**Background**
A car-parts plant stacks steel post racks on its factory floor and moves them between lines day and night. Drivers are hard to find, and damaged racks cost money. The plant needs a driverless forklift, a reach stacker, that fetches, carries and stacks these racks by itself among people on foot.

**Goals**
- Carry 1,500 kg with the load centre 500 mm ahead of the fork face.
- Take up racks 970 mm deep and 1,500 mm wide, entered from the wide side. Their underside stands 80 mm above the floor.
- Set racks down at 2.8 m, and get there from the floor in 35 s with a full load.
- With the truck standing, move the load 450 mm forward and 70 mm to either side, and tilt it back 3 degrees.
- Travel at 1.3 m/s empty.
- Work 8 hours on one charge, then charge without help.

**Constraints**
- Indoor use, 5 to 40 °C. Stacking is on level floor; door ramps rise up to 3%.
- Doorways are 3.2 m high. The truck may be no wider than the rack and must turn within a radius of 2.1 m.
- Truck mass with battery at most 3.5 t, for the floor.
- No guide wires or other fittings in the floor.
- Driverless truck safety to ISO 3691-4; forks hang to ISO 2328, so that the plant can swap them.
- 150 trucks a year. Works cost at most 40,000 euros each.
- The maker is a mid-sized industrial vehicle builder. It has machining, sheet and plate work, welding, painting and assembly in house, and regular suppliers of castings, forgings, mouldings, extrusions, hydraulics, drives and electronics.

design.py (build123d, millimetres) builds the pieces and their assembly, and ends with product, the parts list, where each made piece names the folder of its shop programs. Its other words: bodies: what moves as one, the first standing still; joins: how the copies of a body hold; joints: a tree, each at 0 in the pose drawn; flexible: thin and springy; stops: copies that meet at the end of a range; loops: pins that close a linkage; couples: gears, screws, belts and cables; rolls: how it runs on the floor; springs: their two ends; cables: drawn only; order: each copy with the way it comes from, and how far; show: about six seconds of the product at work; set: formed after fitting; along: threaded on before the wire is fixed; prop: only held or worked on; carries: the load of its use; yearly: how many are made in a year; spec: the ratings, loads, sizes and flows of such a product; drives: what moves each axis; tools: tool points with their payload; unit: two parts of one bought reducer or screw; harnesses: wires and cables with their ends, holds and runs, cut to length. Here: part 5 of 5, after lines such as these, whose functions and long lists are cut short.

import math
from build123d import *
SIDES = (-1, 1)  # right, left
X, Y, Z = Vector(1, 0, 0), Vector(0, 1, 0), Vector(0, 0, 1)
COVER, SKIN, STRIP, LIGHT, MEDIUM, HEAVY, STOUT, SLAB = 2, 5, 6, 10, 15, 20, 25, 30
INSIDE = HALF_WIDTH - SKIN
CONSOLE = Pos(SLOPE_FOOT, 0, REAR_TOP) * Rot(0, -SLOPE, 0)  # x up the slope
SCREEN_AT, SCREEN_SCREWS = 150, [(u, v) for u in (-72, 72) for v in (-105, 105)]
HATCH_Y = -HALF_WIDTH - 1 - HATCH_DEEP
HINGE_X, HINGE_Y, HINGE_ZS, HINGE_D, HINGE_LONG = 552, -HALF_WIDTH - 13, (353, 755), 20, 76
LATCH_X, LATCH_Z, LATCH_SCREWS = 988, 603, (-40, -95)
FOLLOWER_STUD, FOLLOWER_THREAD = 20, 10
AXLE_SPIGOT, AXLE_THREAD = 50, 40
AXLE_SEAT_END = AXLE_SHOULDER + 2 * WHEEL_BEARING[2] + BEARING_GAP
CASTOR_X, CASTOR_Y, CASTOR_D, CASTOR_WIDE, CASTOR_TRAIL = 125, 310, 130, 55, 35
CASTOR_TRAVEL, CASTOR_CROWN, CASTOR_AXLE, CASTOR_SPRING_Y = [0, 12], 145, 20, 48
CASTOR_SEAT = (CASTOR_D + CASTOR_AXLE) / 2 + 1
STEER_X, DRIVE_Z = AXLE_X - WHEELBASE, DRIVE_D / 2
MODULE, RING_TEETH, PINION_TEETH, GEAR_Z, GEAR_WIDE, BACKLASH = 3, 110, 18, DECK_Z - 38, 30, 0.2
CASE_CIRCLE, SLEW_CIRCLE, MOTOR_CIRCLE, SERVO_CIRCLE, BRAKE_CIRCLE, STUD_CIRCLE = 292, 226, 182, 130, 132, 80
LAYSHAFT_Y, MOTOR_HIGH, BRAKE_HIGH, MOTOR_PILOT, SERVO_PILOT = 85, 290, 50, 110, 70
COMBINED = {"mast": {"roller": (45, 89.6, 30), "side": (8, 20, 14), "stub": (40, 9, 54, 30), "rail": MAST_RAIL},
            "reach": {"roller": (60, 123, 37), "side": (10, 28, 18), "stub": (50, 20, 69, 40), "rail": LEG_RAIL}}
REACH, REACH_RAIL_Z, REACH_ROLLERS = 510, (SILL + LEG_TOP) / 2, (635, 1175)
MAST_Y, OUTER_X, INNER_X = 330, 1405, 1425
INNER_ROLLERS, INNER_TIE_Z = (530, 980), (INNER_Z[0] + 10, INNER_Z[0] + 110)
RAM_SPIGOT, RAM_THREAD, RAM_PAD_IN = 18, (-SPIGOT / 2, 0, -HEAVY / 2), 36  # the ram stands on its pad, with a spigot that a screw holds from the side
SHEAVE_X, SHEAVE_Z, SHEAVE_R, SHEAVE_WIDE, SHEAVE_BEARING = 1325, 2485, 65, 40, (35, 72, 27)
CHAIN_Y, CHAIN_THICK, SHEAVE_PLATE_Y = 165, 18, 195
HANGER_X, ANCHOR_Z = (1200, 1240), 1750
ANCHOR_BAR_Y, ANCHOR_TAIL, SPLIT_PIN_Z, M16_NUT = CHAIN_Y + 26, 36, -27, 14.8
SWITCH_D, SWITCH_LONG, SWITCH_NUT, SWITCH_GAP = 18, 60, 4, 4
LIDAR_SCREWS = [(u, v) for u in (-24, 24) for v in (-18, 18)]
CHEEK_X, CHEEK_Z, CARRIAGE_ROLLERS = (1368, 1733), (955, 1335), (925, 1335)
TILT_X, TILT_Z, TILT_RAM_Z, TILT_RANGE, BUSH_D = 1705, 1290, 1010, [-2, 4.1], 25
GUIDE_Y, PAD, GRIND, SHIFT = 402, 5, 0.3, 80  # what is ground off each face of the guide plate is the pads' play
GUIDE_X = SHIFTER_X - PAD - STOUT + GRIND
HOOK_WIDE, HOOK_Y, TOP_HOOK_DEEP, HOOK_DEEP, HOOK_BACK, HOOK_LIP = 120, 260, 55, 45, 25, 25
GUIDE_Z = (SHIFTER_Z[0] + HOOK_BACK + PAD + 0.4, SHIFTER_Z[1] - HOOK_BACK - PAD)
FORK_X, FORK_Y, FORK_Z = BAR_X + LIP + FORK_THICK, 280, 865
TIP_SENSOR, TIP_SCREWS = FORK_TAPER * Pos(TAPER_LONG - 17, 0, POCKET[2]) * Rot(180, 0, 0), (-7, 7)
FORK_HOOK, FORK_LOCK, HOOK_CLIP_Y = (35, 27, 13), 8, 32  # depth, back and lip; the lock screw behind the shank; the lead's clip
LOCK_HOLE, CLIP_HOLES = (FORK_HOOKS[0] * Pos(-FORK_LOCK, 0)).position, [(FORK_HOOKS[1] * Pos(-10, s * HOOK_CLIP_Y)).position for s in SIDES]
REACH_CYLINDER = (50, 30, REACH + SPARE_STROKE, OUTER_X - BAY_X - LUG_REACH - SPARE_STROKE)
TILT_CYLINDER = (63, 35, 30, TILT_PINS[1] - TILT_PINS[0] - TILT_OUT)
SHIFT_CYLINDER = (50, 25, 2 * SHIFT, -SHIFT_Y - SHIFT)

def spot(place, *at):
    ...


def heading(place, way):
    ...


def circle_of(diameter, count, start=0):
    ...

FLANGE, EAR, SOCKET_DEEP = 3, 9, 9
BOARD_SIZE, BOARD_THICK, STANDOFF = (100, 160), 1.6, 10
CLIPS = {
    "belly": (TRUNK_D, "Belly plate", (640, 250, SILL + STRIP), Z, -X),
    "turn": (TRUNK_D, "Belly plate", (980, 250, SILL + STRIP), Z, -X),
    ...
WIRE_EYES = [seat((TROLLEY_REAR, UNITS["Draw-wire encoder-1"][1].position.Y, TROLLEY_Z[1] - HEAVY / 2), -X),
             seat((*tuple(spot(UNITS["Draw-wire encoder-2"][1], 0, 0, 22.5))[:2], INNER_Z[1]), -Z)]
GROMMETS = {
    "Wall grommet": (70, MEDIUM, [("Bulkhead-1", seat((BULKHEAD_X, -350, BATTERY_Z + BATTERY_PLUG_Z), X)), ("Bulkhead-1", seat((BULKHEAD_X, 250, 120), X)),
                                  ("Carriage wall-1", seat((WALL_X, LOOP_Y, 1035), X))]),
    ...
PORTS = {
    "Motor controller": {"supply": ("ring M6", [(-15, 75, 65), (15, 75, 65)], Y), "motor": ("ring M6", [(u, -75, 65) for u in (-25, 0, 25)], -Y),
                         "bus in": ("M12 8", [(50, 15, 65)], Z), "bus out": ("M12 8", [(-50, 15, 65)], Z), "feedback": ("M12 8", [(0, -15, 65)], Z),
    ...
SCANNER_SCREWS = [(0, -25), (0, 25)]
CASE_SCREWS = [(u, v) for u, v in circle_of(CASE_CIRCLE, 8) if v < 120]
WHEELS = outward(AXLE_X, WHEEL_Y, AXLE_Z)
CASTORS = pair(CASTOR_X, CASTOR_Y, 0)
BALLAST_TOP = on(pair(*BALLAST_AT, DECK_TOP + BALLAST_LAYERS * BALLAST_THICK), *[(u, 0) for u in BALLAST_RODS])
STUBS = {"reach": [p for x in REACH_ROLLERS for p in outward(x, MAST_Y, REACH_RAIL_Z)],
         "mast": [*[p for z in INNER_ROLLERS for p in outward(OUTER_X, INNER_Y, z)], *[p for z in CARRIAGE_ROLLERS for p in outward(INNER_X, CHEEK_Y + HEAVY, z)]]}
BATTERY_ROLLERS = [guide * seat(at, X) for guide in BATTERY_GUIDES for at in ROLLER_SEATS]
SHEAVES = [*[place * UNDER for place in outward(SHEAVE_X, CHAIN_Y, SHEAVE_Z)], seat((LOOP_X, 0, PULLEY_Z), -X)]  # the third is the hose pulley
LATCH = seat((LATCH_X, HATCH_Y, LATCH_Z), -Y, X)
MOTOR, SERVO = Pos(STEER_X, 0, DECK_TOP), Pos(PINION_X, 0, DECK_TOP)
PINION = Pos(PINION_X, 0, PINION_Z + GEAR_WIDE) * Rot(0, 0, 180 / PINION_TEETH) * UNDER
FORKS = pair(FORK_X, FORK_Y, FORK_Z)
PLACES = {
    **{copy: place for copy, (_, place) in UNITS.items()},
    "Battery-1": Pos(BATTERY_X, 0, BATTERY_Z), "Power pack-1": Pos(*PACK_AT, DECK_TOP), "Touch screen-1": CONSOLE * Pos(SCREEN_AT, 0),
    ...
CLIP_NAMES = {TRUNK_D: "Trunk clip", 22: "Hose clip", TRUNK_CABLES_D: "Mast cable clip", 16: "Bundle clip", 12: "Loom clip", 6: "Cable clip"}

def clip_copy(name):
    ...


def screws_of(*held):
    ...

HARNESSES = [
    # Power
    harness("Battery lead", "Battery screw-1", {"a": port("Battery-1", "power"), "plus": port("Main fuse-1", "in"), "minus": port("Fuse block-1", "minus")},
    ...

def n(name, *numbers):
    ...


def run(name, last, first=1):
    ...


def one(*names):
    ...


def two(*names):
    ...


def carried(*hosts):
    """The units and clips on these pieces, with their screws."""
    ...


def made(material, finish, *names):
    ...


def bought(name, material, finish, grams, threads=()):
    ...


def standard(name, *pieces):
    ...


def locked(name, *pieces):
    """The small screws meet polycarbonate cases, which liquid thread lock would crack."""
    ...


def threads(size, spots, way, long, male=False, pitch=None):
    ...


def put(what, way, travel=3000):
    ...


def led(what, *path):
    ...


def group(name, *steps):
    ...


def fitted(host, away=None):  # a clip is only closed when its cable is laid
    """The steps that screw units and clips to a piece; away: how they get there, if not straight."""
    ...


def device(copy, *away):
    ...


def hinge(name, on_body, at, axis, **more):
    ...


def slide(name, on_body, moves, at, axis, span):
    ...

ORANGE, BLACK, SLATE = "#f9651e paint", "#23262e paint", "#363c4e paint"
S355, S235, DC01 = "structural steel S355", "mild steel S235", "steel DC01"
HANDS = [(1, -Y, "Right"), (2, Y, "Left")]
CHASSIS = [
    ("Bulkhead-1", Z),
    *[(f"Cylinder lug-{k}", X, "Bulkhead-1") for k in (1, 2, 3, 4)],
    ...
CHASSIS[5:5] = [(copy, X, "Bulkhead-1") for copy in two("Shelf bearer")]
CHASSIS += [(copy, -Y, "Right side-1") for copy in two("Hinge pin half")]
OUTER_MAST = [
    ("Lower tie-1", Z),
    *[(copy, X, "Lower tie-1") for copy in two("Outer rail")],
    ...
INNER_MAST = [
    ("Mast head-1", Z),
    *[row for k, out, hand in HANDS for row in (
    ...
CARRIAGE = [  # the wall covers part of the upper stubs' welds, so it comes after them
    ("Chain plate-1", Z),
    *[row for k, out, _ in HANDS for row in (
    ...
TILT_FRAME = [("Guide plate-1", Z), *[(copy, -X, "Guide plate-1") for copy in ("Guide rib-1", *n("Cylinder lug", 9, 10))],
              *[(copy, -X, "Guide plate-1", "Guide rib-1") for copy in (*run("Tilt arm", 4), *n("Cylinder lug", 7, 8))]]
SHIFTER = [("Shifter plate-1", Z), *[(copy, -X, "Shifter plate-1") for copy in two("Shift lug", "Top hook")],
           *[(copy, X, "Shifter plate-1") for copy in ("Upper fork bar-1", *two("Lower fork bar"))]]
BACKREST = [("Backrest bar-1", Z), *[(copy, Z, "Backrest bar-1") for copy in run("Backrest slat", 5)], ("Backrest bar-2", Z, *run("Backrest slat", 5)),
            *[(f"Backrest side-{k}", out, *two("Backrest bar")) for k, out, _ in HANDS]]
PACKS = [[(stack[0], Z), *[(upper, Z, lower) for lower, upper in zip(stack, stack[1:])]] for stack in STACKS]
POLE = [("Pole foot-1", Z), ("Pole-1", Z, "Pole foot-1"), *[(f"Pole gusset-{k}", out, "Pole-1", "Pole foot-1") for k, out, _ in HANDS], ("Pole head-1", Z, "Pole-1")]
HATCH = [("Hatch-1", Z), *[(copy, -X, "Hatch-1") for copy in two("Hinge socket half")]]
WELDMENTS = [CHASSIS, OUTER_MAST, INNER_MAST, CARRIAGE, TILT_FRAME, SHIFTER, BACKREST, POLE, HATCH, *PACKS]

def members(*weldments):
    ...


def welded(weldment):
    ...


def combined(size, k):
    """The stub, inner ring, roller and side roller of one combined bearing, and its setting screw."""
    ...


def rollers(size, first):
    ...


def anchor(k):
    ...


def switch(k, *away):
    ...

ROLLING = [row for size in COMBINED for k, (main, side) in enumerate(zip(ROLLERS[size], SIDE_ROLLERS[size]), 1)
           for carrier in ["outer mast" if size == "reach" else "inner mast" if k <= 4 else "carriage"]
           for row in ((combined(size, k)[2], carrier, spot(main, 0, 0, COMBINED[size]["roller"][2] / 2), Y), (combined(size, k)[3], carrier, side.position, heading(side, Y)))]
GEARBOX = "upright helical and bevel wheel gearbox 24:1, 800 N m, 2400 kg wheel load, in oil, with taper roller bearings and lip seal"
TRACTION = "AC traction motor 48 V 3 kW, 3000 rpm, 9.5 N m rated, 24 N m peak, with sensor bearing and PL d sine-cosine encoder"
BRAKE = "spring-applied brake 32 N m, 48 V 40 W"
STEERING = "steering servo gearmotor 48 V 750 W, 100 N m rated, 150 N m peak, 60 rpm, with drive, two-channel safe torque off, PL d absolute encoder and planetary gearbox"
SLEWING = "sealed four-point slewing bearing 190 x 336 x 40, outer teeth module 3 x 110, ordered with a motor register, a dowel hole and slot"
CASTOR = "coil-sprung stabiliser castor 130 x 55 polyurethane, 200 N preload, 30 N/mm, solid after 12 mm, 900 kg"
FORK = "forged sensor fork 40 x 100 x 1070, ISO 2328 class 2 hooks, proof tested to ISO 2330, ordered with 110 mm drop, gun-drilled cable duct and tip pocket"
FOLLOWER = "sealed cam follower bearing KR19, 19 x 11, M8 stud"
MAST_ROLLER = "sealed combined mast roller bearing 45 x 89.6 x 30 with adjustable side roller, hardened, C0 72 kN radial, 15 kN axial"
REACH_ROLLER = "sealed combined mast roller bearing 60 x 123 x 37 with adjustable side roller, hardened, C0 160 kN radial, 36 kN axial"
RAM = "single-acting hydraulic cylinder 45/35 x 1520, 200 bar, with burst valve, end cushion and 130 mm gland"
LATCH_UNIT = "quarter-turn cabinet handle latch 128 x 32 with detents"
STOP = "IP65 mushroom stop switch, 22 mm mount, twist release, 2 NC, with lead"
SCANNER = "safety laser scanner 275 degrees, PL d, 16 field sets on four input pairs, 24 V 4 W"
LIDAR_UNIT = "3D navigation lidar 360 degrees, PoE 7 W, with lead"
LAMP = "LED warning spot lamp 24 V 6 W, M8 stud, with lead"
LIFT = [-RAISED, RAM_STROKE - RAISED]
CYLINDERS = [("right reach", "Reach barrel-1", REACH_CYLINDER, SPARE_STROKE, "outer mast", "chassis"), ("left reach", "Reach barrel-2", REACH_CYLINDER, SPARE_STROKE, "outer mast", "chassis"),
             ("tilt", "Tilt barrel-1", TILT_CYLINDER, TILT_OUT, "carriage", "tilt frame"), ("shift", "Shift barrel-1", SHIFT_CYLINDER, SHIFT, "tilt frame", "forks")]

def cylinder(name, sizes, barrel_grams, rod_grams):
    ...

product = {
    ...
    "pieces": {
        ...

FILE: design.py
        **made("alloy steel 42CrMo4", "blackened steel", "Steering pinion"),
        **made(S235, "zinc steel", "Shelf", "Bearing spacer"),
        **made("phosphor bronze", "bronze", "Slide pad"),
        **made("aluminium 5052-H32", "aluminium", "Power panel", "Name plate"),
        **made("rubber EPDM", "dark grey rubber", "Rear bumper", "Side bumper"),
        **made("foam", "black foam", "Filter mat"),
        **made("FR4", "green", "Interface board"),
        **locked("ISO7380 M6x12", "Console screw", "Lid screw", "Wheel cap screw"),
        **locked("ISO7380 M5x8", "Rear cover screw", "Contact screw"),
        **locked("ISO7380 M6x25", "Bumper screw"),
        **locked("ISO4762 M3x8", "Board screw", "Tip sensor screw"),
        **locked("ISO4762 M4x8", "Latch screw", "Lidar screw", "Screen screw"),
        **locked("ISO4762 M6x12", "Fixing screw", "Shelf screw", "Scanner screw", "Bracket screw", "Energy chain screw"),
        **locked("ISO4762 M6x60", "Brake screw"),
        **locked("ISO4762 M8x20", "Motor screw", "Pole screw", "Panel screw"),
        **locked("ISO4762 M8x35", "Fork lock screw", "Ram screw"),
        **locked("ISO4762 M10x30", "Stop screw", "Castor screw", "Drive wheel screw", "Gear case screw", "Backrest screw", "Battery screw"),
        **locked("ISO4762 M10x40", "Rod screw"),
        **locked("ISO4762 M12x40", "Slewing screw"),
        **locked("ISO4762 M12x60", "Hook screw"),
        **locked("ISO4026 M10x20", "Setting screw"),
        **standard("ISO4032 M16", "Tie rod nut", "Anchor nut"),
        **standard("ISO4035 M16", "Anchor lock nut"),
        **locked("ISO4032 M8", "Battery roller nut"),
        "Anchor split pin": bought("opened split pin ISO1234 4 x 25, in 16 mm pin, zinc-plated steel", "mild steel", "zinc steel", 2.9) | {"set": True},
        **standard("ISO7089 M16", "Tie rod washer"),
        **standard("ISO7089 M4", "Latch washer"),
        **locked("ROD M16x700", "Tie rod"),
        **standard("ISO2338 8x28", "Pad dowel", "Slewing dowel"),
        **{name: bought("shaft circlip DIN 471 22 x 1.2, groove 21 x 1.3", "spring steel", "blackened steel", 2) | {"flexible": True} for name in ("Pin circlip", "Stud circlip", "Pinion circlip")},
        "Sheave circlip": bought("shaft circlip DIN 471 35 x 1.5, groove 33 x 1.6", "spring steel", "blackened steel", 4) | {"flexible": True},
        "Bore circlip": bought("bore circlip DIN 472 72 x 2.5, groove 75 x 2.65", "spring steel", "blackened steel", 20) | {"flexible": True},
        "Pinion key": bought("parallel key DIN 6885 B 6 x 6 x 25", "steel", "steel", 7),
        "Axle nut": bought("self-locking bearing lock nut KM8 M40 x 1.5", "steel", "steel", 85, threads(40, [(0, 0)], Z, 9)),
        "Panel nut": bought("panel nut M22 x 1.5", "PA6", "black plastic", 3, threads(22, [(0, 0)], Z, 6)),
        "Standoff": bought("hexagon standoff M3 x 10, male and female", "brass", "brass", 2, threads(3, [(0, 0)], -Z, 5, True) + threads(3, [(0, 0, STANDOFF)], -Z, 8)),
        **{CLIP_NAMES[bore]: bought(f"rubber-lined P-clip DIN 3016, {bore} mm", "steel", "zinc steel", bore) for bore in {clip[0] for clip in CLIPS.values()}},
        **{name: bought("energy chain 34 x 36 inside, R110, 1,020 long, with end brackets", "PA6", "black plastic", grams) for name, grams in (("Energy chain", 350), ("Energy chain moving run", 240))},  # one jointed chain
        **{name: bought(f"rubber grommet for a {hole} mm hole in {thick} mm plate", "rubber EPDM", "black rubber", round(hole * (thick + 7) / 80)) for name, (hole, thick, _) in GROMMETS.items()},
        "Grease nipple": bought("grease nipple DIN 71412 A M6", "steel", "zinc steel", 3, threads(6, [(0, 0)], -Z, 5, True)),
        "Battery roller stud": bought(FOLLOWER, "bearing steel", "steel", 20, threads(8, [(0, 0, FOLLOWER_THREAD - FOLLOWER_STUD)], -Z, FOLLOWER_THREAD, True)),
        "Battery roller": bought(FOLLOWER, "bearing steel", "steel", 11),
        "Fork": bought(FORK, "steel", BLACK, 45400, threads(3, [spot(TIP_SENSOR, 0, v) for v in TIP_SCREWS], heading(TIP_SENSOR, -Z), 6.5)
                       + threads(8, [LOCK_HOLE], Z, FORK_HOOK[1]) + threads(6, CLIP_HOLES, -Z, FORK_HOOK[1])),
        "Safety edge": bought("self-adhesive pressure-sensitive safety edge 20 x 20, ISO 13856-2, 8k2 end resistor, bent to order, with lead", "rubber EPDM", "dark grey rubber", 450),
        "Bumper sleeve": bought("flanged spacer sleeve 6.4 x 10 x 19, flange 18", "steel", "zinc steel", 8),
        "Wire eye": bought("eye stud M6", "steel", "zinc steel", 7, threads(6, [(0, 0)], -Z, 9, True)),
        "Buffer": bought("rubber buffer 40 x 30, M8 stud", "rubber NR", "black rubber", 60, threads(8, [(0, 0)], -Z, 12, True)),
        "Tilt bush": bought("wrapped PTFE-lined bush 22 x 25 x 20", "bronze", "bronze", 17),
        "Eye bush": bought("wrapped PTFE-lined bush 22 x 25 x 30", "bronze", "bronze", 26),
        **{name: bought("weld-on lift-off hinge 20 x 76", "steel", BLACK, 90) for name in ("Hinge pin half", "Hinge socket half")},
        "Latch housing": bought(LATCH_UNIT, "zinc", "light grey paint", 150, threads(4, [(0, v) for v in LATCH_SCREWS], Z, 7)),
        "Latch handle": bought(LATCH_UNIT, "zinc", "light grey paint", 90, threads(4, [(0, 0, HATCH_Y + INSIDE - 4)], Z, 10)),
        "Latch tongue": bought("latch tongue 66 mm for an 8 mm square", "steel", "zinc steel", 45),
        "Load tyre": bought("polyurethane press-on tyre 260 x 110 x 200 on a steel band, 2400 kg", "polyurethane", "#d8c3b0 plastic", 4530),
        "Wheel bearing inner": bought("ball bearing 6309-2RS C3 45 x 100 x 25", "bearing steel", "steel", 330),
        "Wheel bearing outer": bought("ball bearing 6309-2RS C3 45 x 100 x 25", "bearing steel", "steel", 500),
        "Sheave bearing inner": bought("double-row ball bearing 3207-2RS C3 35 x 72 x 27", "bearing steel", "steel", 180),
        "Sheave bearing outer": bought("double-row ball bearing 3207-2RS C3 35 x 72 x 27", "bearing steel", "steel", 260),
        "Roller inner": bought(MAST_ROLLER, "bearing steel", "steel", 480),
        "Roller": bought(MAST_ROLLER, "bearing steel", "steel", 630),
        "Side roller": bought(MAST_ROLLER, "bearing steel", "steel", 28),
        "Reach roller inner": bought(REACH_ROLLER, "bearing steel", "steel", 1200),
        "Reach roller": bought(REACH_ROLLER, "bearing steel", "steel", 1500),
        "Reach side roller": bought(REACH_ROLLER, "bearing steel", "steel", 75),
        "Castor top": bought(CASTOR, "steel", "zinc steel", 2000),
        "Castor fork": bought(CASTOR, "steel", "zinc steel", 2300),
        "Castor axle": bought(CASTOR, "steel", "zinc steel", 380),
        "Castor spring": bought(CASTOR, "spring steel", "blackened steel", 28),
        "Castor wheel": bought(CASTOR, "polyurethane on iron", "#6b6058 plastic", 2400),
        "Gear case": bought(GEARBOX, "cast iron", "dark grey paint", 26000),
        "Input pinion": bought(GEARBOX, "hardened steel", "steel", 160),
        "Layshaft": bought(GEARBOX, "hardened steel", "steel", 3200),
        "Wheel shaft": bought(GEARBOX, "hardened steel", "steel", 4800, threads(10, [(u, 20, v) for u, v in circle_of(STUD_CIRCLE, 5)], Y, 22)),
        "Drive wheel": bought("polyurethane drive wheel 260 x 110 on an iron centre, 2400 kg", "polyurethane on iron", "#3a3634 plastic", 14000),
        "Slewing gear": bought(SLEWING, "hardened steel", "blackened steel", 7300, threads(10, CASE_SCREWS, Z, GEAR_WIDE)),
        "Slewing race": bought(SLEWING, "hardened steel", "steel", 7400, threads(12, circle_of(SLEW_CIRCLE, 8, 22.5), -Z, 26)),
        "Traction motor": bought(TRACTION, "steel", "grey paint", 19000, threads(6, [(u, v, MOTOR_HIGH) for u, v in circle_of(BRAKE_CIRCLE, 3, 60)], -Z, 14)),
        "Traction rotor": bought(TRACTION, "steel", "steel", 10000),
        "Traction brake": bought(BRAKE, "steel", "zinc steel", 4200),
        "Brake disc": bought(BRAKE, "steel", "dark grey paint", 450),
        "Steering servo": bought(STEERING, "aluminium", "black paint", 7500),
        "Steering shaft": bought(STEERING, "steel", "steel", 450),
        "Power pack": bought("hydraulic power pack: AC motor 48 V 3 kW S3 15%, 16 N m to 1800 rpm, 3000 rpm at most, gear pump 6.3 ml a turn, 145 bar relief valve, filter, 8 l tank with breather",
                             "steel", "grey paint", 46000),
        "Lift barrel": bought(RAM, "steel", BLACK, 12500, threads(8, [RAM_THREAD], X, 16)),
        "Lift rod": bought(RAM, "steel, hard chromed", "chrome", 14500, threads(10, [(0, 0)], -Z, 16)),
        **cylinder("Reach", REACH_CYLINDER, 9000, 4900),
        **cylinder("Tilt", TILT_CYLINDER, 3100, 1900),
        **cylinder("Shift", SHIFT_CYLINDER, 2600, 1600),
        "Chain anchor": bought("leaf chain anchor bolt M16 for BL634, with chain pin and split pin hole", "steel", "blackened steel", 270, threads(16, [(0, 0, -ANCHOR_TAIL)], Z, ANCHOR_TAIL + 48, True)),
        "Mast valve block": bought("hydraulic valve block 200 bar for lift, lower and reach, with a normally closed blocking seat valve in series with the lowering valve, "
                                   "reach ports relieved at 40 and 60 bar, 24 V 20 W coils, pressure transducer", "aluminium", "dark grey paint", 5200),
        "Carriage valve block": bought("hydraulic valve block 200 bar for tilt and side shift, shift ports relieved at 110 and 145 bar, 24 V 20 W coils", "aluminium", "dark grey paint", 2800),
        "Battery": bought("LiFePO4 traction battery 48 V 202 Ah in a steel case, with BMS protection, thermistors, isolator, an 80 A fused charge inlet and a 10 A fused control outlet", "steel", "dark grey paint", 200000),
        "Charge contact": bought("two-pole charging contact plate 60 V 60 A, with leads", "PA6", "black plastic", 700),
        "Charge contactor": bought("charge contactor 80 V 100 A, normally open, coil 24 V 10 W", "PA6", "black plastic", 550),
        "Main fuse": bought("main fuse 80 V 125 A in a covered holder", "PA6", "black plastic", 200),
        "Main contactor": bought("main contactor 80 V 200 A with precharge resistor and mirror contact, coil 24 V 10 W", "PA6", "black plastic", 650),
        "Fuse block": bought("covered two-pole fuse block 80 V with two 80 A fuses and a 20 A fuse", "PA6", "black plastic", 900),
        "Motor controller": bought("AC motor controller 48 V 250 A, CANopen, with short-circuit-proof 48 V 2 A brake output and two-channel safe torque off", "aluminium", "black paint", 1700),
        "Computer": bought("fanless navigation computer 24 V 60 W with CAN, PoE and Wi-Fi", "aluminium", "aluminium", 2400),
        "Safety controller": bought("safety controller PL e with speed and angle monitoring, pulse-tested 2 A outputs on a supply of their own, and CANopen, 24 V 6 W", "PC", "yellow plastic", 650),
        "Converter": bought("isolated DC-DC converter 48 V to 24 V 360 W with enable input", "aluminium", "aluminium", 850),
        "Fan": bought("guarded fan 92 x 25, 24 V 3 W", "PBT", "black plastic", 120),
        "Draw-wire encoder": bought("absolute draw-wire encoder 2.4 m, CANopen, 24 V", "aluminium", "black paint", 400),
        "Bus module": bought("CANopen input and output module IP67, 24 V, 2 A valve outputs on a separate supply", "PA6", "black plastic", 450,
                             threads(12, PORTS["Bus module"]["bus out"][1], -Y, SOCKET_DEEP, pitch=1)),
        "Terminator": bought("CAN terminating plug M12, 120 ohm", "brass", "black plastic", 15, threads(12, [(0, 0)], -Z, SOCKET_DEEP - 1, True, 1)),
        "Safety switch": bought("inductive safety proximity switch M18 x 1, 8 mm range, PL d, two OSSD outputs, 24 V, with lead", "brass", "chrome", 90,
                                threads(SWITCH_D, [(0, 0, -5)], -Z, SWITCH_LONG - 5, True, 1)),
        "Switch nut": bought("sensor lock nut M18 x 1", "brass", "chrome", 6, threads(SWITCH_D, [(0, 0)], Z, SWITCH_NUT, pitch=1)),
        "Camera": bought("3D pallet camera, PoE 10 W", "aluminium", "black paint", 550),
        "Tip sensor": bought("photoelectric fork tip sensor 24 V, with lead", "PBT", "black plastic", 15),
        "Scanner": bought(SCANNER, "aluminium", "black paint", 550, threads(6, SCANNER_SCREWS, Z, 10)),
        "Scanner window": bought(SCANNER, "PC", "black plastic", 120),
        "Lidar": bought(LIDAR_UNIT, "aluminium", "dark grey paint", 200, threads(4, LIDAR_SCREWS, Z, 8)),
        "Lidar window": bought(LIDAR_UNIT, "PC", "black plastic", 65),
        "Touch screen": bought("touch screen 9 inch, 24 V 8 W", "PC", "black plastic", 800, threads(4, SCREEN_SCREWS, Z, 7)),
        "Spot lamp": bought(LAMP, "aluminium", "black paint", 230, threads(8, [(0, 0)], -Z, 11, True)),
        "Blue lens": bought(LAMP, "PC", "#3a2cf0 plastic", 20),
        "Red lens": bought(LAMP, "PC", "#a01428 plastic", 20),
        "Stop button head": bought(STOP, "PA6", "red plastic", 14),
        **{name: bought(sold, "PA6", finish, 45, threads(22, [(0, 0)], -Z, 20, True)) for name, sold, finish in (
            ("Stop button", STOP, "black plastic"), ("Key switch", "key switch 22 mm, 1 NO, 60 V 2 A, with lead", "black plastic"), ("Antenna", "Wi-Fi puck antenna, with lead", "black plastic"),
            ("Reset button", "flush push button 22 mm, 1 NO, 24 V, with lead", "blue plastic"),
            ("Sounder", "panel sounder 22 mm, 24 V 1 W, with lead", "black plastic"), ("Status lamp", "LED status lamp 22 mm, 24 V 1 W, with lead", "#22c878 plastic"))},
        "Post rack": bought("steel post rack 970 x 1500", "steel", "#1c3c9c paint", 55000) | {"prop": True},
        "Rack post": bought("steel post rack 970 x 1500", "steel", "#c4e2b0 paint", 1200) | {"prop": True},
    },
    "bodies": {
        "chassis": ["Bulkhead-1"],
        "steering": one("Gear case", "Slewing gear") + run("Gear case screw", len(CASE_SCREWS)),
        "steering pinion": one("Steering shaft", "Steering pinion", "Pinion key", "Pinion circlip"),
        "drive wheel": one("Wheel shaft", "Drive wheel") + run("Drive wheel screw", 5),
        "layshaft": one("Layshaft"),
        "traction rotor": one("Traction rotor", "Input pinion", "Brake disc"),
        **{f"load wheel {k}": [f"Wheel hub-{k}", f"Load tyre-{k}", f"Wheel cap-{k}", *n("Wheel bearing outer", 2 * k - 1, 2 * k), *run("Wheel cap screw", 4 * k, 4 * k - 3)] for k in (1, 2)},
        **{f"castor {k}": [f"Castor fork-{k}", *n("Castor spring", 2 * k - 1, 2 * k)] for k in (1, 2)},
        **{f"castor axle {k}": [f"Castor axle-{k}"] for k in (1, 2)},
        **{f"castor wheel {k}": [f"Castor wheel-{k}"] for k in (1, 2)},
        "outer mast": [*members(OUTER_MAST, POLE), *two("Lift barrel", "Ram screw", "Stud circlip", "Chain anchor", "Anchor lock nut", "Anchor split pin", "Blue lens"), *n("Anchor nut", 1, 2, 5, 6),
                       *n("Safety switch", 2, 3), *run("Switch nut", 6, 3), *n("Grease nipple", 5, 6),
                       *run("Reach roller inner", 4), *run("Setting screw", 12, 9), "Wire eye-1", "Pole grommet-1", *run("Pole screw", 4), *run("Lidar screw", 4), *run("Spot lamp", 3), *one("Lidar", "Lidar window", "Red lens", "Status lamp"),
                       "Panel nut-6", "Scanner-3", "Scanner window-3", *n("Scanner screw", 5, 6), "Energy chain moving run-1", "Energy chain screw-2",
                       *carried("Lower tie", "Middle tie", "Loop bracket", "Trolley front tie", "Anchor bar", "Top tie")],
        "inner mast": [*members(INNER_MAST), *two("Lift rod", "Rod screw"), *run("Sheave bearing inner", 3), *run("Sheave circlip", 3),
                       *run("Roller inner", 4), *run("Setting screw", 4), "Wire eye-2"],
        "carriage": [*members(CARRIAGE), *run("Roller inner", 8, 5), *run("Setting screw", 8, 5), "Wall grommet-3", *n("Chain anchor", 3, 4), *n("Anchor nut", 3, 4, 7, 8), *two("Tilt bush", "Bracket screw"),
                     *n("Anchor lock nut", 3, 4), *n("Anchor split pin", 3, 4), "Terminator-1",
                     "Service bracket-1", "Pivot pin-3", "Pin circlip-3", *carried("Carriage wall", "Camera shelf", "Camera shelf edge", "Service bracket")],
        **{f"{name} {part}": [copy.replace("barrel", part), *n("Eye bush", k) * (name == "tilt")] for name, copy, *_ in CYLINDERS for k, part in enumerate(("barrel", "rod"), 1)},
        "tilt frame": [*members(TILT_FRAME), *run("Pivot pin", 7, 4), *run("Pin circlip", 7, 4)],
        "forks": [*members(SHIFTER, BACKREST), *run("Slide pad", 4), *run("Pad dowel", 8), *run("Grease nipple", 4), *run("Hook screw", 4), *run("Backrest screw", 4),
                  *two("Shifter hook", "Fork"), *two("Fork lock screw", "Tip sensor"), *run("Tip sensor screw", 4),
                  *carried("Fork"), "Pivot pin-8", "Pin circlip-8", "Post rack-1", *run("Rack post", 4)],
        **{f"sheave {k}": [f"Sheave-{k}", f"Sheave bearing outer-{k}", f"Bore circlip-{k}"] for k in (1, 2)},
        **{copy.lower().replace("-", " "): [copy] for copy, *_ in ROLLING},
        **{f"battery roller {k}": [f"Battery roller-{k}"] for k in range(1, len(BATTERY_ROLLERS) + 1)},
        "hose pulley": ["Hose pulley-1", "Sheave bearing outer-3", "Bore circlip-3"],
        "hatch": [*members(HATCH), "Latch housing-1", *two("Latch screw")],
        "latch": ["Latch handle-1", "Latch tongue-1", "Latch washer-1", "Latch screw-3"],
    },
    "joins": [
        *[[copy, other, "weld"] for weldment in WELDMENTS for copy, _, *others in weldment for other in others],
        *[[copy, "Front wall-1", "weld"] for copy in two("Shelf bearer")],
        *[[inner, stub, "press"] for size in COMBINED for stub, inner, *_ in (combined(size, k + 1) for k in range(len(STUBS[size])))],
        *[[f"Wheel bearing outer-{k}", f"Wheel hub-{(k + 1) // 2}", "press"] for k in range(1, 5)],
        *[[f"Pad dowel-{k + 1}", two("Top hook", "Shifter hook")[k // 2], "press"] for k in range(8)],
        ["Sheave bearing outer-3", "Hose pulley-1", "press"],
        ["Eye bush-1", "Tilt barrel-1", "press"], ["Eye bush-2", "Tilt rod-1", "press"],
        *[[f"{a}-{k}", f"{b}-{k}", "press"] for k in (1, 2) for a, b in (("Load tyre", "Wheel hub"), ("Sheave bearing outer", "Sheave"), ("Tilt bush", "Cheek"))],
        *[[copy, "Drive deck-1", "press"] for copy in two("Slewing dowel")],
        *[[f"{name}-{k}", host, "snap"] for name, (_, _, seats) in GROMMETS.items() for k, (host, _) in enumerate(seats, 1)],
        ["Input pinion-1", "Traction rotor-1", "press"],
        ["Brake disc-1", "Traction rotor-1", "press"],
        *[[f"Filter mat-{k}", f"{hand} side-1", "glue"] for k, _, hand in HANDS],  # on self-adhesive hook tape, so that they come off
        ["Name plate-1", "Right side-1", "glue"],
        *[[f"Safety edge-{k}", carrier, "glue"] for k in (1, 2) for carrier in ("Rear bumper-1", f"Side bumper-{k}")],
        *[["Post rack-1", copy, "rests"] for copy in two("Fork")],
    ],

    "joints": [
        hinge("steering", "chassis", (STEER_X, 0, GEAR_Z + 15), Z, range=[-90, 90]),
        hinge("steering pinion", "chassis", SERVO.position, Z),
        hinge("drive wheel", "steering", (STEER_X, 0, DRIVE_Z), Y),
        hinge("layshaft", "steering", (STEER_X, LAYSHAFT_Y, 220), Z),
        hinge("traction rotor", "chassis", MOTOR.position, Z),
        *[hinge(f"load wheel {k + 1}", "chassis", place.position, Y) for k, place in enumerate(WHEELS)],
        *[hinge(f"castor {k + 1}", "chassis", spot(place, 0, 0, 160), Z) for k, place in enumerate(CASTORS)],
        *[slide(f"castor axle {k}", f"castor {k}", f"castor axle {k}", spot(place, -CASTOR_TRAIL, 0, CASTOR_D / 2), Z, CASTOR_TRAVEL) for k, place in enumerate(CASTORS, 1)],
        *[hinge(f"castor wheel {k + 1}", f"castor axle {k + 1}", spot(place, -CASTOR_TRAIL, 0, CASTOR_D / 2), Y) for k, place in enumerate(CASTORS)],
        slide("reach", "chassis", "outer mast", (REACH_ROLLERS[1], 0, REACH_RAIL_Z), X, [0, REACH]),
        slide("lift", "outer mast", "inner mast", (OUTER_X, 0, INNER_ROLLERS[1]), Z, LIFT),
        slide("fork lift", "inner mast", "carriage", (INNER_X, 0, CARRIAGE_ROLLERS[1]), Z, LIFT),
        hinge("tilt", "carriage", (TILT_X, 0, TILT_Z), -Y, moves="tilt frame", range=TILT_RANGE),
        slide("side shift", "tilt frame", "forks", (GUIDE_X + STOUT / 2, 0, GUIDE_Z[1]), Y, [-SHIFT, SHIFT]),
        *[joint for name, copy, sizes, out, base, _ in CYLINDERS for joint in (
            hinge(f"{name} barrel", base, PLACES[copy].position, heading(PLACES[copy], Y)),
            slide(f"{name} rod", f"{name} barrel", f"{name} rod", spot(PLACES[copy], sizes[3], 0, 0), heading(PLACES[copy], X), [-out, sizes[2] - out]))],
        *[hinge(f"sheave {k + 1}", "inner mast", place.position, Y) for k, place in enumerate(SHEAVES[:2])],
        hinge("hose pulley", "inner mast", SHEAVES[2].position, X),
        *[hinge(copy.lower().replace("-", " "), *pivot) for copy, *pivot in ROLLING],
        *[hinge(f"battery roller {k + 1}", "chassis", spot(place, 0, 0, 6), X) for k, place in enumerate(BATTERY_ROLLERS)],
        hinge("hatch", "chassis", (HINGE_X, HINGE_Y, HINGE_ZS[0]), -Z, range=[0, 178], after={"latch": 90}, lifts_off=True, holds_by="hand"),
        hinge("latch", "hatch", LATCH.position, Y, range=[0, 90], holds_by=["Latch housing-1", "Latch handle-1"]),
    ],
    "stops": [
        {"joint": "reach", "at": 0, "between": ["Trolley rear tie-1", "Buffer-1"]},
        {"joint": "reach", "at": REACH, "between": ["Reach rod-1", "Reach barrel-1"]},
        *[{"joint": "lift", "at": at, "between": ["Lift rod-1", "Lift barrel-1"]} for at in LIFT],
        *[{"joint": "side shift", "at": s * SHIFT, "between": ["Shift rod-1", "Shift barrel-1"]} for s in SIDES],
        *[{"joint": "tilt", "at": at, "between": ["Tilt rod-1", "Tilt barrel-1"]} for at in TILT_RANGE],
        *[{"joint": f"castor axle {k}", "at": at, "between": [f"Castor axle-{k}", f"Castor fork-{k}"]} for k in (1, 2) for at in CASTOR_TRAVEL],
    ],
    "springs": [{"copy": f"Castor spring-{2 * k - (s < 0)}", "from": [f"castor axle {k}", spot(place, -CASTOR_TRAIL, s * CASTOR_SPRING_Y, CASTOR_SEAT)],
                 "to": [f"castor {k}", spot(place, -CASTOR_TRAIL, s * CASTOR_SPRING_Y, CASTOR_CROWN)]} for k, place in enumerate(CASTORS, 1) for s in SIDES],
    "loops": [{"between": [f"{name} rod", far], "at": spot(PLACES[copy], sizes[3] + out, 0, 0), "axis": heading(PLACES[copy], Y)} for name, copy, sizes, out, _, far in CYLINDERS],
    "couples": [
        {"follows": "steering pinion", "drive": "steering", "ratio": -RING_TEETH / PINION_TEETH, "between": ["Steering pinion-1", "Slewing gear-1"]},
        {"follows": "layshaft", "drive": "drive wheel", "ratio": 6, "between": ["Layshaft-1", "Wheel shaft-1"], "unit": True},
        {"follows": "traction rotor", "drive": "layshaft", "ratio": -4, "between": ["Input pinion-1", "Layshaft-1"], "unit": True},
        {"follows": "fork lift", "drive": "lift", "ratio": 1, "cable": True},  # by the leaf chains, which turn the sheaves too
    ],
    # Lift: two 45 mm bores give 44 kN at 140 bar; the chains halve that force and double the speed at the forks.
    # On the hydraulic axes the brake is a holding valve
    "drives": [
        {"joint": "drive wheel", "by": ["Traction motor-1", "Traction rotor-1"], "rated": 215, "peak": 540, "speed": 665, "brake": True, "with": "steering"},
        {"joint": "steering", "by": ["Steering servo-1", "Steering shaft-1"], "rated": 550, "peak": 820, "speed": 55},
        {"joint": "reach", "by": ["Reach rod-1", "Reach barrel-1"], "rated": 10000, "peak": 15000, "speed": 80, "brake": True},  # both cylinders together
        {"joint": "lift", "by": ["Lift barrel-1", "Lift rod-1"], "rated": 44000, "peak": 46000, "speed": 72, "brake": True},  # both rams together; 50 mm/s laden
        {"joint": "tilt", "by": ["Tilt barrel-1", "Tilt rod-1"], "rated": 12200, "peak": 12600, "speed": 2, "brake": True},
        {"joint": "side shift", "by": ["Shift barrel-1", "Shift rod-1"], "rated": 19000, "peak": 21000, "speed": 40, "brake": True},
    ],
    "tools": [{"on": f"Fork-{k + 1}", "at": spot(fork, 500, 0, 0), "payload_kg": 750} for k, fork in enumerate(FORKS)],  # 1,500 kg on the pair
    "carries": [{"on": two("Fork"), "newtons": 14715}],
    "rolls": {"along": X, "driven_by": "drive wheel", "wheels": [["drive wheel", "Drive wheel-1"], *[[f"load wheel {k}", f"Load tyre-{k}"] for k in (1, 2)],
                                                                  *[[f"castor wheel {k}", f"Castor wheel-{k}"] for k in (1, 2)]]},
    "cables": [
        # The two BL634 leaf chains, drawn without their links
        *[{"d": CHAIN_THICK, "finish": "blackened steel", "through": [
            ["outer mast", (SHEAVE_X - SHEAVE_R, s * CHAIN_Y, ANCHOR_Z + 90), Z],
            *[["inner mast", spot(turn, -SHEAVE_R, 0, 0), heading(turn, Z)] for turn in (Pos(SHEAVE_X, s * CHAIN_Y, SHEAVE_Z) * Rot(0, a, 0) for a in range(0, 181, 45))],
            ["carriage", (SHEAVE_X + SHEAVE_R, s * CHAIN_Y, CHEEK_Z[0] + 90), -Z]]} for s in SIDES],
        # The measuring wires of the reach and lift encoders; the first leaves over the unit's deflection pulley
        {"d": 1, "finish": "steel", "through": [["chassis", spot(PLACES["Draw-wire encoder-1"], 0, 40, 16), X], ["outer mast", spot(WIRE_EYES[0], 0, 0, 14), X]]},
        {"d": 1, "finish": "steel", "through": [["outer mast", spot(PLACES["Draw-wire encoder-2"], 0, 45, 22.5), Z], ["inner mast", spot(WIRE_EYES[1], 0, 0, 14), Z]]},
    ],
    "harnesses": HARNESSES,
    "order": [
        *welded(CHASSIS),
        *[step for k, out, _ in HANDS for step in (group(f"counterweight {k}", *welded(PACKS[k - 1])), led(f"@counterweight {k}", Z * 5, out * -25, Z * 2000))],
        put(run("Tie rod", 4), Z), put(run("Tie rod washer", 4), Z), put(run("Tie rod nut", 4), Z),
        *[led([f"Battery roller stud-{k}", f"Battery roller-{k}"], heading(place, Z) * 100, Z * 2000) for k, place in enumerate(BATTERY_ROLLERS, 1)],
        *[led(f"Battery roller nut-{k}", heading(place, Z) * -10, Z * 60, heading(place, Z) * 100, Z * 2000) for k, place in enumerate(BATTERY_ROLLERS, 1)],
        *switch(1, Z * -500),
        *[step for name, clip in CLIPS.items() if clip[1] == "Bulkhead back" for step in (led(what, X * -100, Y * -clip[2][1], X * -1000) for what in (clip_copy(name), screws_of(name)))],
        *[step for k, out, _ in HANDS for step in (
            group(f"load wheel {k}", put(f"Wheel hub-{k}", Z), put(f"Load tyre-{k}", out), put([f"Wheel bearing {race}-{2 * k - 1}" for race in ("inner", "outer")], -out),
                  put(f"Bearing spacer-{k}", out), put([f"Wheel bearing {race}-{2 * k}" for race in ("inner", "outer")], out)),
            put(f"@load wheel {k}", out), put(f"Axle nut-{k}", out), put(f"Wheel cap-{k}", out), put(run("Wheel cap screw", 4 * k, 4 * k - 3), out),
            put([*[f"Castor {part}-{k}" for part in ("top", "fork", "axle", "wheel")], *n("Castor spring", 2 * k - 1, 2 * k)], -Z), put(run("Castor screw", 4 * k, 4 * k - 3), -Z),
            put([f"Scanner-{k}", f"Scanner window-{k}"], -X), led(f"Filter mat-{k}", out * -40, Z * 500))],
        put(run("Scanner screw", 4), -Z), put(["Rear bumper-1", *two("Side bumper")], -Z), put(run("Bumper sleeve", 14), -Z), put(run("Bumper screw", 14), -Z),
        *[put(copy, -Z) for copy in two("Safety edge")],
        put(two("Deck grommet", "Small deck grommet"), Z), led("Wall grommet-1", X * -100, Z * 600), led("Wall grommet-2", X * -50, Z * -300),
        put(two("Buffer"), X), put("Energy chain-1", X), put("Energy chain screw-1", Z, 60), *fitted("Belly plate"), put("Charge contact-1", Y), put(run("Contact screw", 4), Y), *fitted("Castor plate"),
        *fitted("Bulkhead front", [X * 100, Z * 1500]),
        led("Draw-wire encoder-1", X * -5, Z * -500), put(screws_of("Draw-wire encoder-1"), -X, 20), led("Fan-1", X * 5, Z * 500), put(screws_of("Fan-1"), X, 20),
        group("drive unit", put(one("Gear case", "Layshaft", "Wheel shaft"), Z), put(one("Slewing gear", "Slewing race"), Z), put(run("Gear case screw", len(CASE_SCREWS)), -Z),
              put("Drive wheel-1", -Y), put(run("Drive wheel screw", 5), -Y)),
        put(two("Slewing dowel"), Z), put("@drive unit", -Z), put(run("Slewing screw", 8), Z),
        group("traction motor", put(one("Traction motor", "Traction rotor"), Z), put("Input pinion-1", -Z), put(one("Traction brake", "Brake disc"), Z), put(run("Brake screw", 3), Z)),
        put("@traction motor", Z),
        group("steering motor", put(one("Steering servo", "Steering shaft"), Z), put("Pinion key-1", heading(PINION, X)), put("Steering pinion-1", -Z), put("Pinion circlip-1", -Z)),
        put("@steering motor", Z), put("Power pack-1", Z), put(run("Motor screw", 12), Z),

        group("carriage", *welded(CARRIAGE), put("Wall grommet-3", -X), *rollers("mast", 5), *[put(f"Tilt bush-{k}", out) for k, out, _ in HANDS], *anchor(3), *anchor(4),
              *fitted("Carriage wall", [X * 60, Z * -600]), led("Terminator-1", Y * -12, Z * -600), *fitted("Camera shelf", [X * 400]), *fitted("Camera shelf edge", [Z * -400])),
        group("inner mast", *welded(INNER_MAST), put("Wire eye-2", -Z), *rollers("mast", 1),
              *[step for k, out, _ in HANDS for step in (
                  group(f"sheave {k}", put(f"Sheave-{k}", Z), put([f"Sheave bearing inner-{k}", f"Sheave bearing outer-{k}"], -out), put(f"Bore circlip-{k}", -out)),
                  led(f"@sheave {k}", out * -60, X * -400), led(f"Sheave circlip-{k}", out * -60, X * -400))],
              group("hose pulley", put("Hose pulley-1", Z), put(["Sheave bearing inner-3", "Sheave bearing outer-3"], -X), put("Bore circlip-3", -X)),
              put("@hose pulley", -X), put("Sheave circlip-3", -X),
              put("@carriage", -Z), put("Service bracket-1", -X), put(two("Bracket screw"), -X), *fitted("Service bracket", [X * -400])),
        group("pole", *welded(POLE), put("Pole grommet-1", -X), put(one("Lidar", "Lidar window"), Z), put(run("Lidar screw", 4), -Z)),
        group("mast", *welded(OUTER_MAST), put("Wire eye-1", -X), *rollers("reach", 1), *anchor(1), *anchor(2), *device("Status lamp-1"),
              put("Mast valve block-1", X), put(screws_of("Mast valve block-1"), X), led(clip_copy("lower tie"), X * 5, Z * -100, X * 1500), put(screws_of("lower tie"), X),
              *switch(2, Z * -100, X * -500), *switch(3, X * -500), *[put(f"Grease nipple-{k + 4}", out) for k, out, _ in HANDS],
              *fitted("Middle tie"), *fitted("Trolley front tie"), put("Energy chain moving run-1", -Z), put("Energy chain screw-2", -Z),
              put(["Scanner-3", "Scanner window-3"], X), put(n("Scanner screw", 5, 6), -Z), *fitted("Loop bracket", [X * 600]), *fitted("Anchor bar"), *fitted("Top tie", [X * -600]),
              *[put([f"Lift barrel-{k}", f"Lift rod-{k}"], Z) for k in (1, 2)], *[put(f"Ram screw-{k}", -out, 100) for k, out, _ in HANDS],
              put("@inner mast", Z), put(two("Rod screw"), Z),
              *[step for k, out, _ in HANDS for step in (put([f"Reach barrel-{k}", f"Reach rod-{k}"], out), put(f"Stud circlip-{k}", out), put([f"Spot lamp-{k}", f"Blue lens-{k}"], -X))],
              put(["Spot lamp-3", "Red lens-1"], -Z, 300), put("@pole", Z), put(run("Pole screw", 4), Z)),
        put("@mast", X),
        *[step for k, out, _ in HANDS for step in (led(f"Reach stop-{k}", Z * -5, out * -200, X * -300, Z * 2000), led(n("Stop screw", 2 * k - 1, 2 * k), Z * 100, X * -200, out * -200, Z * 2000),
                                                   led(f"Pivot pin-{k}", out * -120, Z * 500), led(f"Pin circlip-{k}", out * 50, Z * 500))],

        group("tilt frame", *welded(TILT_FRAME)),
        *[group(f"hook {k}", put(f"Shifter hook-{k}", Z), put(n("Pad dowel", 2 * k + 3, 2 * k + 4), -Z), put(f"Grease nipple-{k + 2}", -Z), put(f"Slide pad-{k + 2}", Z)) for k in (1, 2)],
        group("side shifter", *welded(SHIFTER), put(run("Pad dowel", 4), Z), put(two("Grease nipple"), Z), put(two("Slide pad"), -Z),
              led("@tilt frame", Z * -HOOK_LIP, X * -500), *[put(f"@hook {k}", -Z) for k in (1, 2)], put(run("Hook screw", 4), -X, 70),
              put(one("Shift barrel", "Shift rod"), -X), put(n("Pivot pin", 7, 8), Z), led(n("Pin circlip", 7, 8), Z * -12, X * -300)),
        group("tilt cylinder", put(one("Tilt barrel", "Tilt rod"), Z), put(two("Eye bush"), Y)),
        put("@tilt cylinder", X), led("Pivot pin-3", Y * -90, Z * -200, X * 800), led("Pin circlip-3", Y * 40, Z * -200, X * 800),
        put("@side shifter", X), led("Pivot pin-4", Y * -80, X * -20, Z * -200, X * 800), led("Pin circlip-4", Y * 40, X * -20, Z * -200, X * 800),
        *[step for k, out, _ in HANDS for step in (put(f"Pivot pin-{k + 4}", out), led(f"Pin circlip-{k + 4}", out * -30, X * -15, Z * 1600))],
        *[step for k, out, _ in HANDS for step in (
            group(f"fork {k}", put(f"Fork-{k}", Z),
                  put(f"Tip sensor-{k}", heading(TIP_SENSOR, Z)), put(n("Tip sensor screw", 2 * k - 1, 2 * k), heading(TIP_SENSOR, Z))),
            led(f"@fork {k}", out * -FORK_Y, Z * 15, X * 1500), put(f"Fork lock screw-{k}", Z))],
        *fitted("Fork"), group("backrest", *welded(BACKREST)), put("@backrest", Z), *[put(n("Backrest screw", k, k + 2), out) for k, out, _ in HANDS],

        group("power panel", put("Power panel-1", Z), *fitted("Power panel")), led("@power panel", X * -5, Z * 2300), put(run("Panel screw", 4), -X, 30),
        *[step for copy in ("Sounder-1", *n("Stop button", 3, 4)) for step in device(copy, Y * -PLACES[copy].position.Y, Z * 700)], put("Battery-1", -Y), put(two("Battery screw"), Z, 40),
        group("hatch", *welded(HATCH), put(one("Latch housing", "Latch handle"), -Y), put(two("Latch screw"), Y)),
        led("@hatch", Z * 30, Y * -500), *[led(copy, Y * 35, X * -100, Z * 900) for copy in ("Latch tongue-1", "Latch washer-1", "Latch screw-3")],
        group("control shelf", put("Shelf-1", Z), put("Shelf grommet-1", Z), *fitted("Shelf"), put(run("Standoff", 6), Z), put("Interface board-1", Z), put(run("Board screw", 6), Z)),
        led("@control shelf", Z * 5, X * -25, Z * 197, X * -100, Z * 2000), put(run("Shelf screw", 4), Z), *fitted("Bulkhead edge"),
        group("console", put("Console-1", Z), put("Touch screen-1", heading(CONSOLE, Z)), put(run("Screen screw", 4), heading(CONSOLE, -Z)),
              *[step for copy in (*two("Stop button"), *one("Key switch", "Reset button", "Antenna")) for step in device(copy)]),
        put("@console", Z), put(run("Console screw", 4), heading(CONSOLE, Z)), put(n("Console screw", 5, 6), Z),
        put("Lid-1", Z, 600), put(run("Lid screw", 6), Z), put("Rear cover-1", -X), put(run("Rear cover screw", 8), -X), put("Name plate-1", -Y),
        put(["Post rack-1", *run("Rack post", 4)], Z),
    ],
    "show": [
        {"move": {"drive wheel": 300, "tilt": 3}, "seconds": 1.2},
        {"move": {"lift": 900}, "seconds": 1.6},
        {"move": {"reach": REACH, "tilt": 0}, "seconds": 1.1},
        {"move": {"side shift": 70}, "seconds": 0.6},
        {"move": {"lift": 820}, "seconds": 0.5},
        {"move": {"reach": 0, "side shift": 0}, "seconds": 1},
        {"move": {"lift": 0, "drive wheel": 0}, "seconds": 1.4},
        {"move": {"steering": 75}, "seconds": 0.6},
    ],
    "spec": {"grams": 2700000, "volts": 48, "watts": 1100, "run_hours": 8},
}
product["pieces"]["Drive deck"]["threads"] = threads(16, [(place.position.X, place.position.Y) for place in BALLAST_TOP], Z, HEAVY)
product["pieces"]["Stub axle"]["threads"] = threads(AXLE_THREAD, [(0, 0, AXLE_SEAT_END)], Z, 11, True)
